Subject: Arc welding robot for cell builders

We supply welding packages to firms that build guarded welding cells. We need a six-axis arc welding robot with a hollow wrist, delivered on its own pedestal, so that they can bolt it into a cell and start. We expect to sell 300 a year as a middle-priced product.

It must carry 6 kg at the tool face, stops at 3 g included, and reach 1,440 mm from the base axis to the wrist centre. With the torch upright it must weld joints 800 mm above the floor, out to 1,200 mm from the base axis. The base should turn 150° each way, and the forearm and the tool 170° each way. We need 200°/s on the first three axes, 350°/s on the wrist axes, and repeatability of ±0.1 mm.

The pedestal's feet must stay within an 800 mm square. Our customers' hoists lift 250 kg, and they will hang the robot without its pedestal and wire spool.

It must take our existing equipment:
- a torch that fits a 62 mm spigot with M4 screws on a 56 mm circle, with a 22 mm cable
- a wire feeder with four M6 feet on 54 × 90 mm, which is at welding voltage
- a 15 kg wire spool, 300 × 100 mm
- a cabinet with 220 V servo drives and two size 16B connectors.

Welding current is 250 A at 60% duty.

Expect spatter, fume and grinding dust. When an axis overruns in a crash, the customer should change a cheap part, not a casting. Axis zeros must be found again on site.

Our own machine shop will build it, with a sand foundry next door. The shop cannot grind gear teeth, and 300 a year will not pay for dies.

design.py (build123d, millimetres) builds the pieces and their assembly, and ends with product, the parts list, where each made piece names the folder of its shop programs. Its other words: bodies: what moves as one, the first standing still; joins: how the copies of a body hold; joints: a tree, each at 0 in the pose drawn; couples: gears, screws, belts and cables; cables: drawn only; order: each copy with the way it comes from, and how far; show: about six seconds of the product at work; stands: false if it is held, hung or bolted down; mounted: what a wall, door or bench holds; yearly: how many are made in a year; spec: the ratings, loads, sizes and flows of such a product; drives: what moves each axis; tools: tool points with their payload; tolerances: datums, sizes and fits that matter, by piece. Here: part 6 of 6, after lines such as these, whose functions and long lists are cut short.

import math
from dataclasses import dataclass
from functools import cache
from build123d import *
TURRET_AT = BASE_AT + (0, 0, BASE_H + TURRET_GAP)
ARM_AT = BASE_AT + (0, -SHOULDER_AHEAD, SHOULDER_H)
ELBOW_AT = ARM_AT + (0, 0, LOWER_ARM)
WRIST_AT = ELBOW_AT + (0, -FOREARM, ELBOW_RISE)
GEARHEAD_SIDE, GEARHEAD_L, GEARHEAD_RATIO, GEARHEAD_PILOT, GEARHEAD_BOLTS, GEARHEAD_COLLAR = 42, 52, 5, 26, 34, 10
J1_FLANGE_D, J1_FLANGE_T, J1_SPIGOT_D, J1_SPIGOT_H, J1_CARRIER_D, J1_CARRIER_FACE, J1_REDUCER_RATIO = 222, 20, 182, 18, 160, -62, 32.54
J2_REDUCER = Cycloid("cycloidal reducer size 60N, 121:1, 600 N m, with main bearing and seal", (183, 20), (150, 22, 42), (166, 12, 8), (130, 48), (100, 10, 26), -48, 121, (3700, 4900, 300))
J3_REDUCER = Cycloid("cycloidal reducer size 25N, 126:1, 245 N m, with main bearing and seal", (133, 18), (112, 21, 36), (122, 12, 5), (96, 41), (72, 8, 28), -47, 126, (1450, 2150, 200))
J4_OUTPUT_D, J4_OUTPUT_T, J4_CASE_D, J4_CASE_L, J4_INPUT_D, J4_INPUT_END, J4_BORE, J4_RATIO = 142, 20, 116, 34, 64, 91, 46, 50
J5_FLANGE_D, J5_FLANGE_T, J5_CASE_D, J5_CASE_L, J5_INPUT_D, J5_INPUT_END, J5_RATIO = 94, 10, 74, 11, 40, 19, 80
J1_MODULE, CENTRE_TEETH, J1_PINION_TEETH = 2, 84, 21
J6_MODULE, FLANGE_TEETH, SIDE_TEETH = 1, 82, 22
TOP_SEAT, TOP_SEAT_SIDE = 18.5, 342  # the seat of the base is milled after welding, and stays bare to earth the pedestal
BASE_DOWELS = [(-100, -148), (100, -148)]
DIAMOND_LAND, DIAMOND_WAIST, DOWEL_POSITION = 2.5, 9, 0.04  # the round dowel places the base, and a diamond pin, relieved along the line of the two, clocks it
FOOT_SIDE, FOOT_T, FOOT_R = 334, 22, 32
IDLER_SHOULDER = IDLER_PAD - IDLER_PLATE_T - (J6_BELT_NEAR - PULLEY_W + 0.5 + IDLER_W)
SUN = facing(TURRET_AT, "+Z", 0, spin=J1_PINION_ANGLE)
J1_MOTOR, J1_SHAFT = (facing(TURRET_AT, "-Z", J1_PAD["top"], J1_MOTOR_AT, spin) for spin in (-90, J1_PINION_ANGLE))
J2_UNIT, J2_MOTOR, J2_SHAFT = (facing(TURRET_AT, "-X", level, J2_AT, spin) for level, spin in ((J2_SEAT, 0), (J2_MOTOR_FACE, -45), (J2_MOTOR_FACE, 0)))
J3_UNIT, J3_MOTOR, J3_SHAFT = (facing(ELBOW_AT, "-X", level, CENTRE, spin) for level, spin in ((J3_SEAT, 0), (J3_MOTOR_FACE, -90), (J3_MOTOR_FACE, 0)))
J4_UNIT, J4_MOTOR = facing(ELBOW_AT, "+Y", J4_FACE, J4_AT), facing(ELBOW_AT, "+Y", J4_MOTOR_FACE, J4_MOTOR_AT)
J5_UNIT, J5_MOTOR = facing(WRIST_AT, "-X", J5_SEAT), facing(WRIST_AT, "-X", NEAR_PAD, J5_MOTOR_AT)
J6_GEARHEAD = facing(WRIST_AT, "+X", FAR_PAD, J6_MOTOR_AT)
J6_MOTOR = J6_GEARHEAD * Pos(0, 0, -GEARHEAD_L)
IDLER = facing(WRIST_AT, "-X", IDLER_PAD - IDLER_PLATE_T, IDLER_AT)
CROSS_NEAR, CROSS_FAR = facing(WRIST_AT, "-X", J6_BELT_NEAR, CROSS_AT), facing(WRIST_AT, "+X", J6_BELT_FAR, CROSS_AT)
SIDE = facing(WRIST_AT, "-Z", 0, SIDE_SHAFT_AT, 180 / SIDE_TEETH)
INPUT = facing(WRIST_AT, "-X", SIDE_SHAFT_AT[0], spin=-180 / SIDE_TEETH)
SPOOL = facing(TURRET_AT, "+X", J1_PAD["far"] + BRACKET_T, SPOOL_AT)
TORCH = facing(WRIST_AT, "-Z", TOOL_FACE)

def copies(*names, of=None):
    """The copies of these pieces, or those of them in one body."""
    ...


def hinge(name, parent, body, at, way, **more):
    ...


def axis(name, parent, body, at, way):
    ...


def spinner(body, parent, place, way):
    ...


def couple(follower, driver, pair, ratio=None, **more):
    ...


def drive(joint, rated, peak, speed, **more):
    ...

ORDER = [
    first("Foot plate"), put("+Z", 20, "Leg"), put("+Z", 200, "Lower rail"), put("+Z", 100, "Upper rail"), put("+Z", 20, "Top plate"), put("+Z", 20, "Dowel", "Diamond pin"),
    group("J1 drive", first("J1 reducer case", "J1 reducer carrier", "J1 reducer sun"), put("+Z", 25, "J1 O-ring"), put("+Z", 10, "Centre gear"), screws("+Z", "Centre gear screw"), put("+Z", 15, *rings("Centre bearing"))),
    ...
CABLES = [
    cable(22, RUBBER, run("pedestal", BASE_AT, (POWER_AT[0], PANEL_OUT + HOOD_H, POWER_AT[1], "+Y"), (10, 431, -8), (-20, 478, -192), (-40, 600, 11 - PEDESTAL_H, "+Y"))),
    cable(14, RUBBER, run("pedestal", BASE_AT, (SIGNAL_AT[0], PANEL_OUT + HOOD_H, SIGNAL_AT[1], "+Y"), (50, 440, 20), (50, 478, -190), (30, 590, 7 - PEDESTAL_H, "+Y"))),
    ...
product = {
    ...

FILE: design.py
    "joints": [
        # The controller sets the ranges, and keeps the torch off the turret when J3 is folded down. Stop pins lie just past both ends of J1, J2 and J3.
        axis("J1", "pedestal", "turret", TURRET_AT, "+Z"), axis("J2", "turret", "lower arm", ARM_AT, "+X"), axis("J3", "lower arm", "elbow", ELBOW_AT, "+X"),
        axis("J4", "elbow", "forearm", WRIST_AT, "+Y"), axis("J5", "forearm", "wrist", WRIST_AT, "+X"), axis("J6", "wrist", "flange", WRIST_AT, "+Z"),
        spinner("J1 sun", "turret", SUN, "+Z"), spinner("J1 rotor", "turret", J1_SHAFT, "+Z"), spinner("J2 rotor", "turret", J2_SHAFT, "+X"), spinner("J3 rotor", "elbow", J3_SHAFT, "+X"),
        spinner("J4 input", "elbow", J4_UNIT, "+Y"), spinner("J4 rotor", "elbow", J4_MOTOR, "+Y"), spinner("J5 input", "forearm", J5_UNIT, "+X"), spinner("J5 rotor", "forearm", J5_MOTOR, "+X"),
        spinner("side shaft", "wrist", SIDE, "+Z"), spinner("input shaft", "wrist", INPUT, "+X"), spinner("cross shaft", "forearm", CROSS_FAR, "+X"),
        spinner("gearhead output", "forearm", J6_GEARHEAD, "+X"), spinner("J6 rotor", "forearm", J6_MOTOR, "+X"), spinner("idler", "forearm", IDLER * Pos(0, 0, IDLER_SHOULDER), "+X"),
        hinge("spool", "turret", "spool", SPOOL.position, "+X", holds_by=copies("Spool spindle", "Spool hub")),
    ],
    "couples": [
        couple("J1 sun", "J1", copies("J1 reducer sun", "J1 reducer carrier"), -J1_REDUCER_RATIO, unit=True),
        couple("J1 rotor", "J1 sun", copies("J1 pinion", "Centre gear"), -CENTRE_TEETH / J1_PINION_TEETH),
        couple("J2 rotor", "J2", copies("J2 reducer input", "J2 reducer output"), J2_REDUCER.ratio, unit=True),
        couple("J3 rotor", "J3", copies("J3 reducer input", "J3 reducer output"), -J3_REDUCER.ratio, unit=True),
        couple("J4 input", "J4", copies("J4 reducer wave generator", "J4 reducer flexspline"), -J4_RATIO, unit=True),
        couple("J4 rotor", "J4 input", ["Motor pulley-1", "J4 pulley-1"], belt="J4 belt-1"),
        couple("J5 input", "J5", copies("J5 reducer wave generator", "J5 reducer flexspline"), -J5_RATIO, unit=True),
        couple("J5 rotor", "J5 input", ["Motor pulley-2", "J5 pulley-1"], belt="J5 belt-1"),
        couple("side shaft", "J6", copies("Side shaft", "Flange gear"), -FLANGE_TEETH / SIDE_TEETH),
        couple("input shaft", "side shaft", copies("Mitre gear"), -1),
        couple("cross shaft", "input shaft", copies("Small pulley", "Large pulley"), belt="J6 wrist belt-1"),
        couple("idler", "cross shaft", copies("Idler bearing outer ring", "Small pulley"), belt="J6 wrist belt-1", crossed=True),
        couple("gearhead output", "cross shaft", copies("J6 motor pulley"), belt="J6 motor belt-1"),
        couple("J6 rotor", "gearhead output", copies("Gearhead sun", "Gearhead output"), GEARHEAD_RATIO, unit=True),
    ],
    "drives": [drive("J1", 480, 1225, 230), drive("J2", 600, 1500, 230), drive("J3", 240, 612, 230), drive("J4", 33, 100, 430), drive("J5", 34, 74, 430), drive("J6", 11, 22, 630, **{"with": "J5"})],
    "tools": [{"on": "Tool flange-1", "at": list(TORCH.position), "payload_kg": 6}],
    # Supplies, all from the controller cabinet, where each is fused; its two-channel stop relay cuts drive power and arc and lets the brakes fall in:
    #   220 V three-phase from six amplifiers, power connector (16 A contacts): J1 and J2 9 A rated, 26 A peak, 2.5 mm2 on doubled contacts; J3 4.5 / 13 A, 1.5 mm2; J4 and J5 2.8 / 8.5 A, 0.75 mm2; J6 1 / 3 A, 0.5 mm2.
    #   24 V 4 A from the brake outputs, in the power leads: J1 and J2 0.9 A, J3 0.5 A, J4 to J6 0.3 A each.
    #   5 V 1 A and a serial pair for each encoder, signal connector; the torch's shock switch (24 V input of the stop relay) runs in the torch cable and the feeder's red lead.
    #   3.6 V backup for the encoders from the battery board (two diodes, 100 mA fuse), red lead to the signal connector.
    #   Earth: green and yellow wires from the power connector to lugs on bare metal of the connector plate, the base, the turret, the lower arm and the elbow, and a core in each power lead to its motor.
    #     The base earths the cable tube, which is pressed into it, and the pedestal, on whose bare seat it is bolted.
    # J1 to J3 have a power lead and an encoder lead; J4 to J6 have one lead each for both. The J5 and J6 motors' own leads are fed out through the hatch and end in the two wrist sockets.
    # The leads through J1 and J4 are torsion cable for 360 degrees a metre. A lead that branches is drawn as cables that meet
    # From the welding source: 42 V 5 A for the feeder's motor, encoder and gas valve (signal connector, red lead); welding current, 250 A at 60% duty and 350 A at 20%, in 50 mm2 from the welding socket
    #   to the feeder, which stands on insulators, and on in the torch cable; shielding gas from the coupling through the blue hose, the feeder's valve and the torch cable to the nozzle.
    # J1's grease goes in at the plug over its gears, and the old comes out under the reducer through the clear hose to the capped outlet on the connector plate.
    "cables": CABLES,
    "order": ORDER,
    "show": [
        {"move": {"J1": -30, "J2": 32, "J3": -2, "J4": 25, "J5": -25, "J6": -100}, "seconds": 1.4},
        {"move": {"J1": 0, "J2": 22, "J3": 12, "J4": 0, "J5": -30, "J6": 0}, "seconds": 1.5, "steady": True},
        {"move": {"J1": 30, "J2": 32, "J3": -2, "J4": -25, "J5": -25, "J6": 100}, "seconds": 1.5, "steady": True},
        {"move": {"J1": 0, "J2": 0, "J3": 0, "J4": 0, "J5": 0, "J6": 0}, "seconds": 1.6},
    ],
    "stands": False, "mounted": copies("Foot plate"),
    "tolerances": {name: {"features": [{"at": [*at, z], "position": DOWEL_POSITION} for at in BASE_DOWELS]} for name, z in (("Top plate", TOP_SEAT / 2), ("Base", FOOT_T / 2))},
    "spec": {"grams": 165000 + 90000 + 28000,
             "loads": [{"on": "Tool flange-1", "newtons": 180, "way": [0, 0, -1], "at": list(TORCH.position)}]},  # the payload at 3 g
}
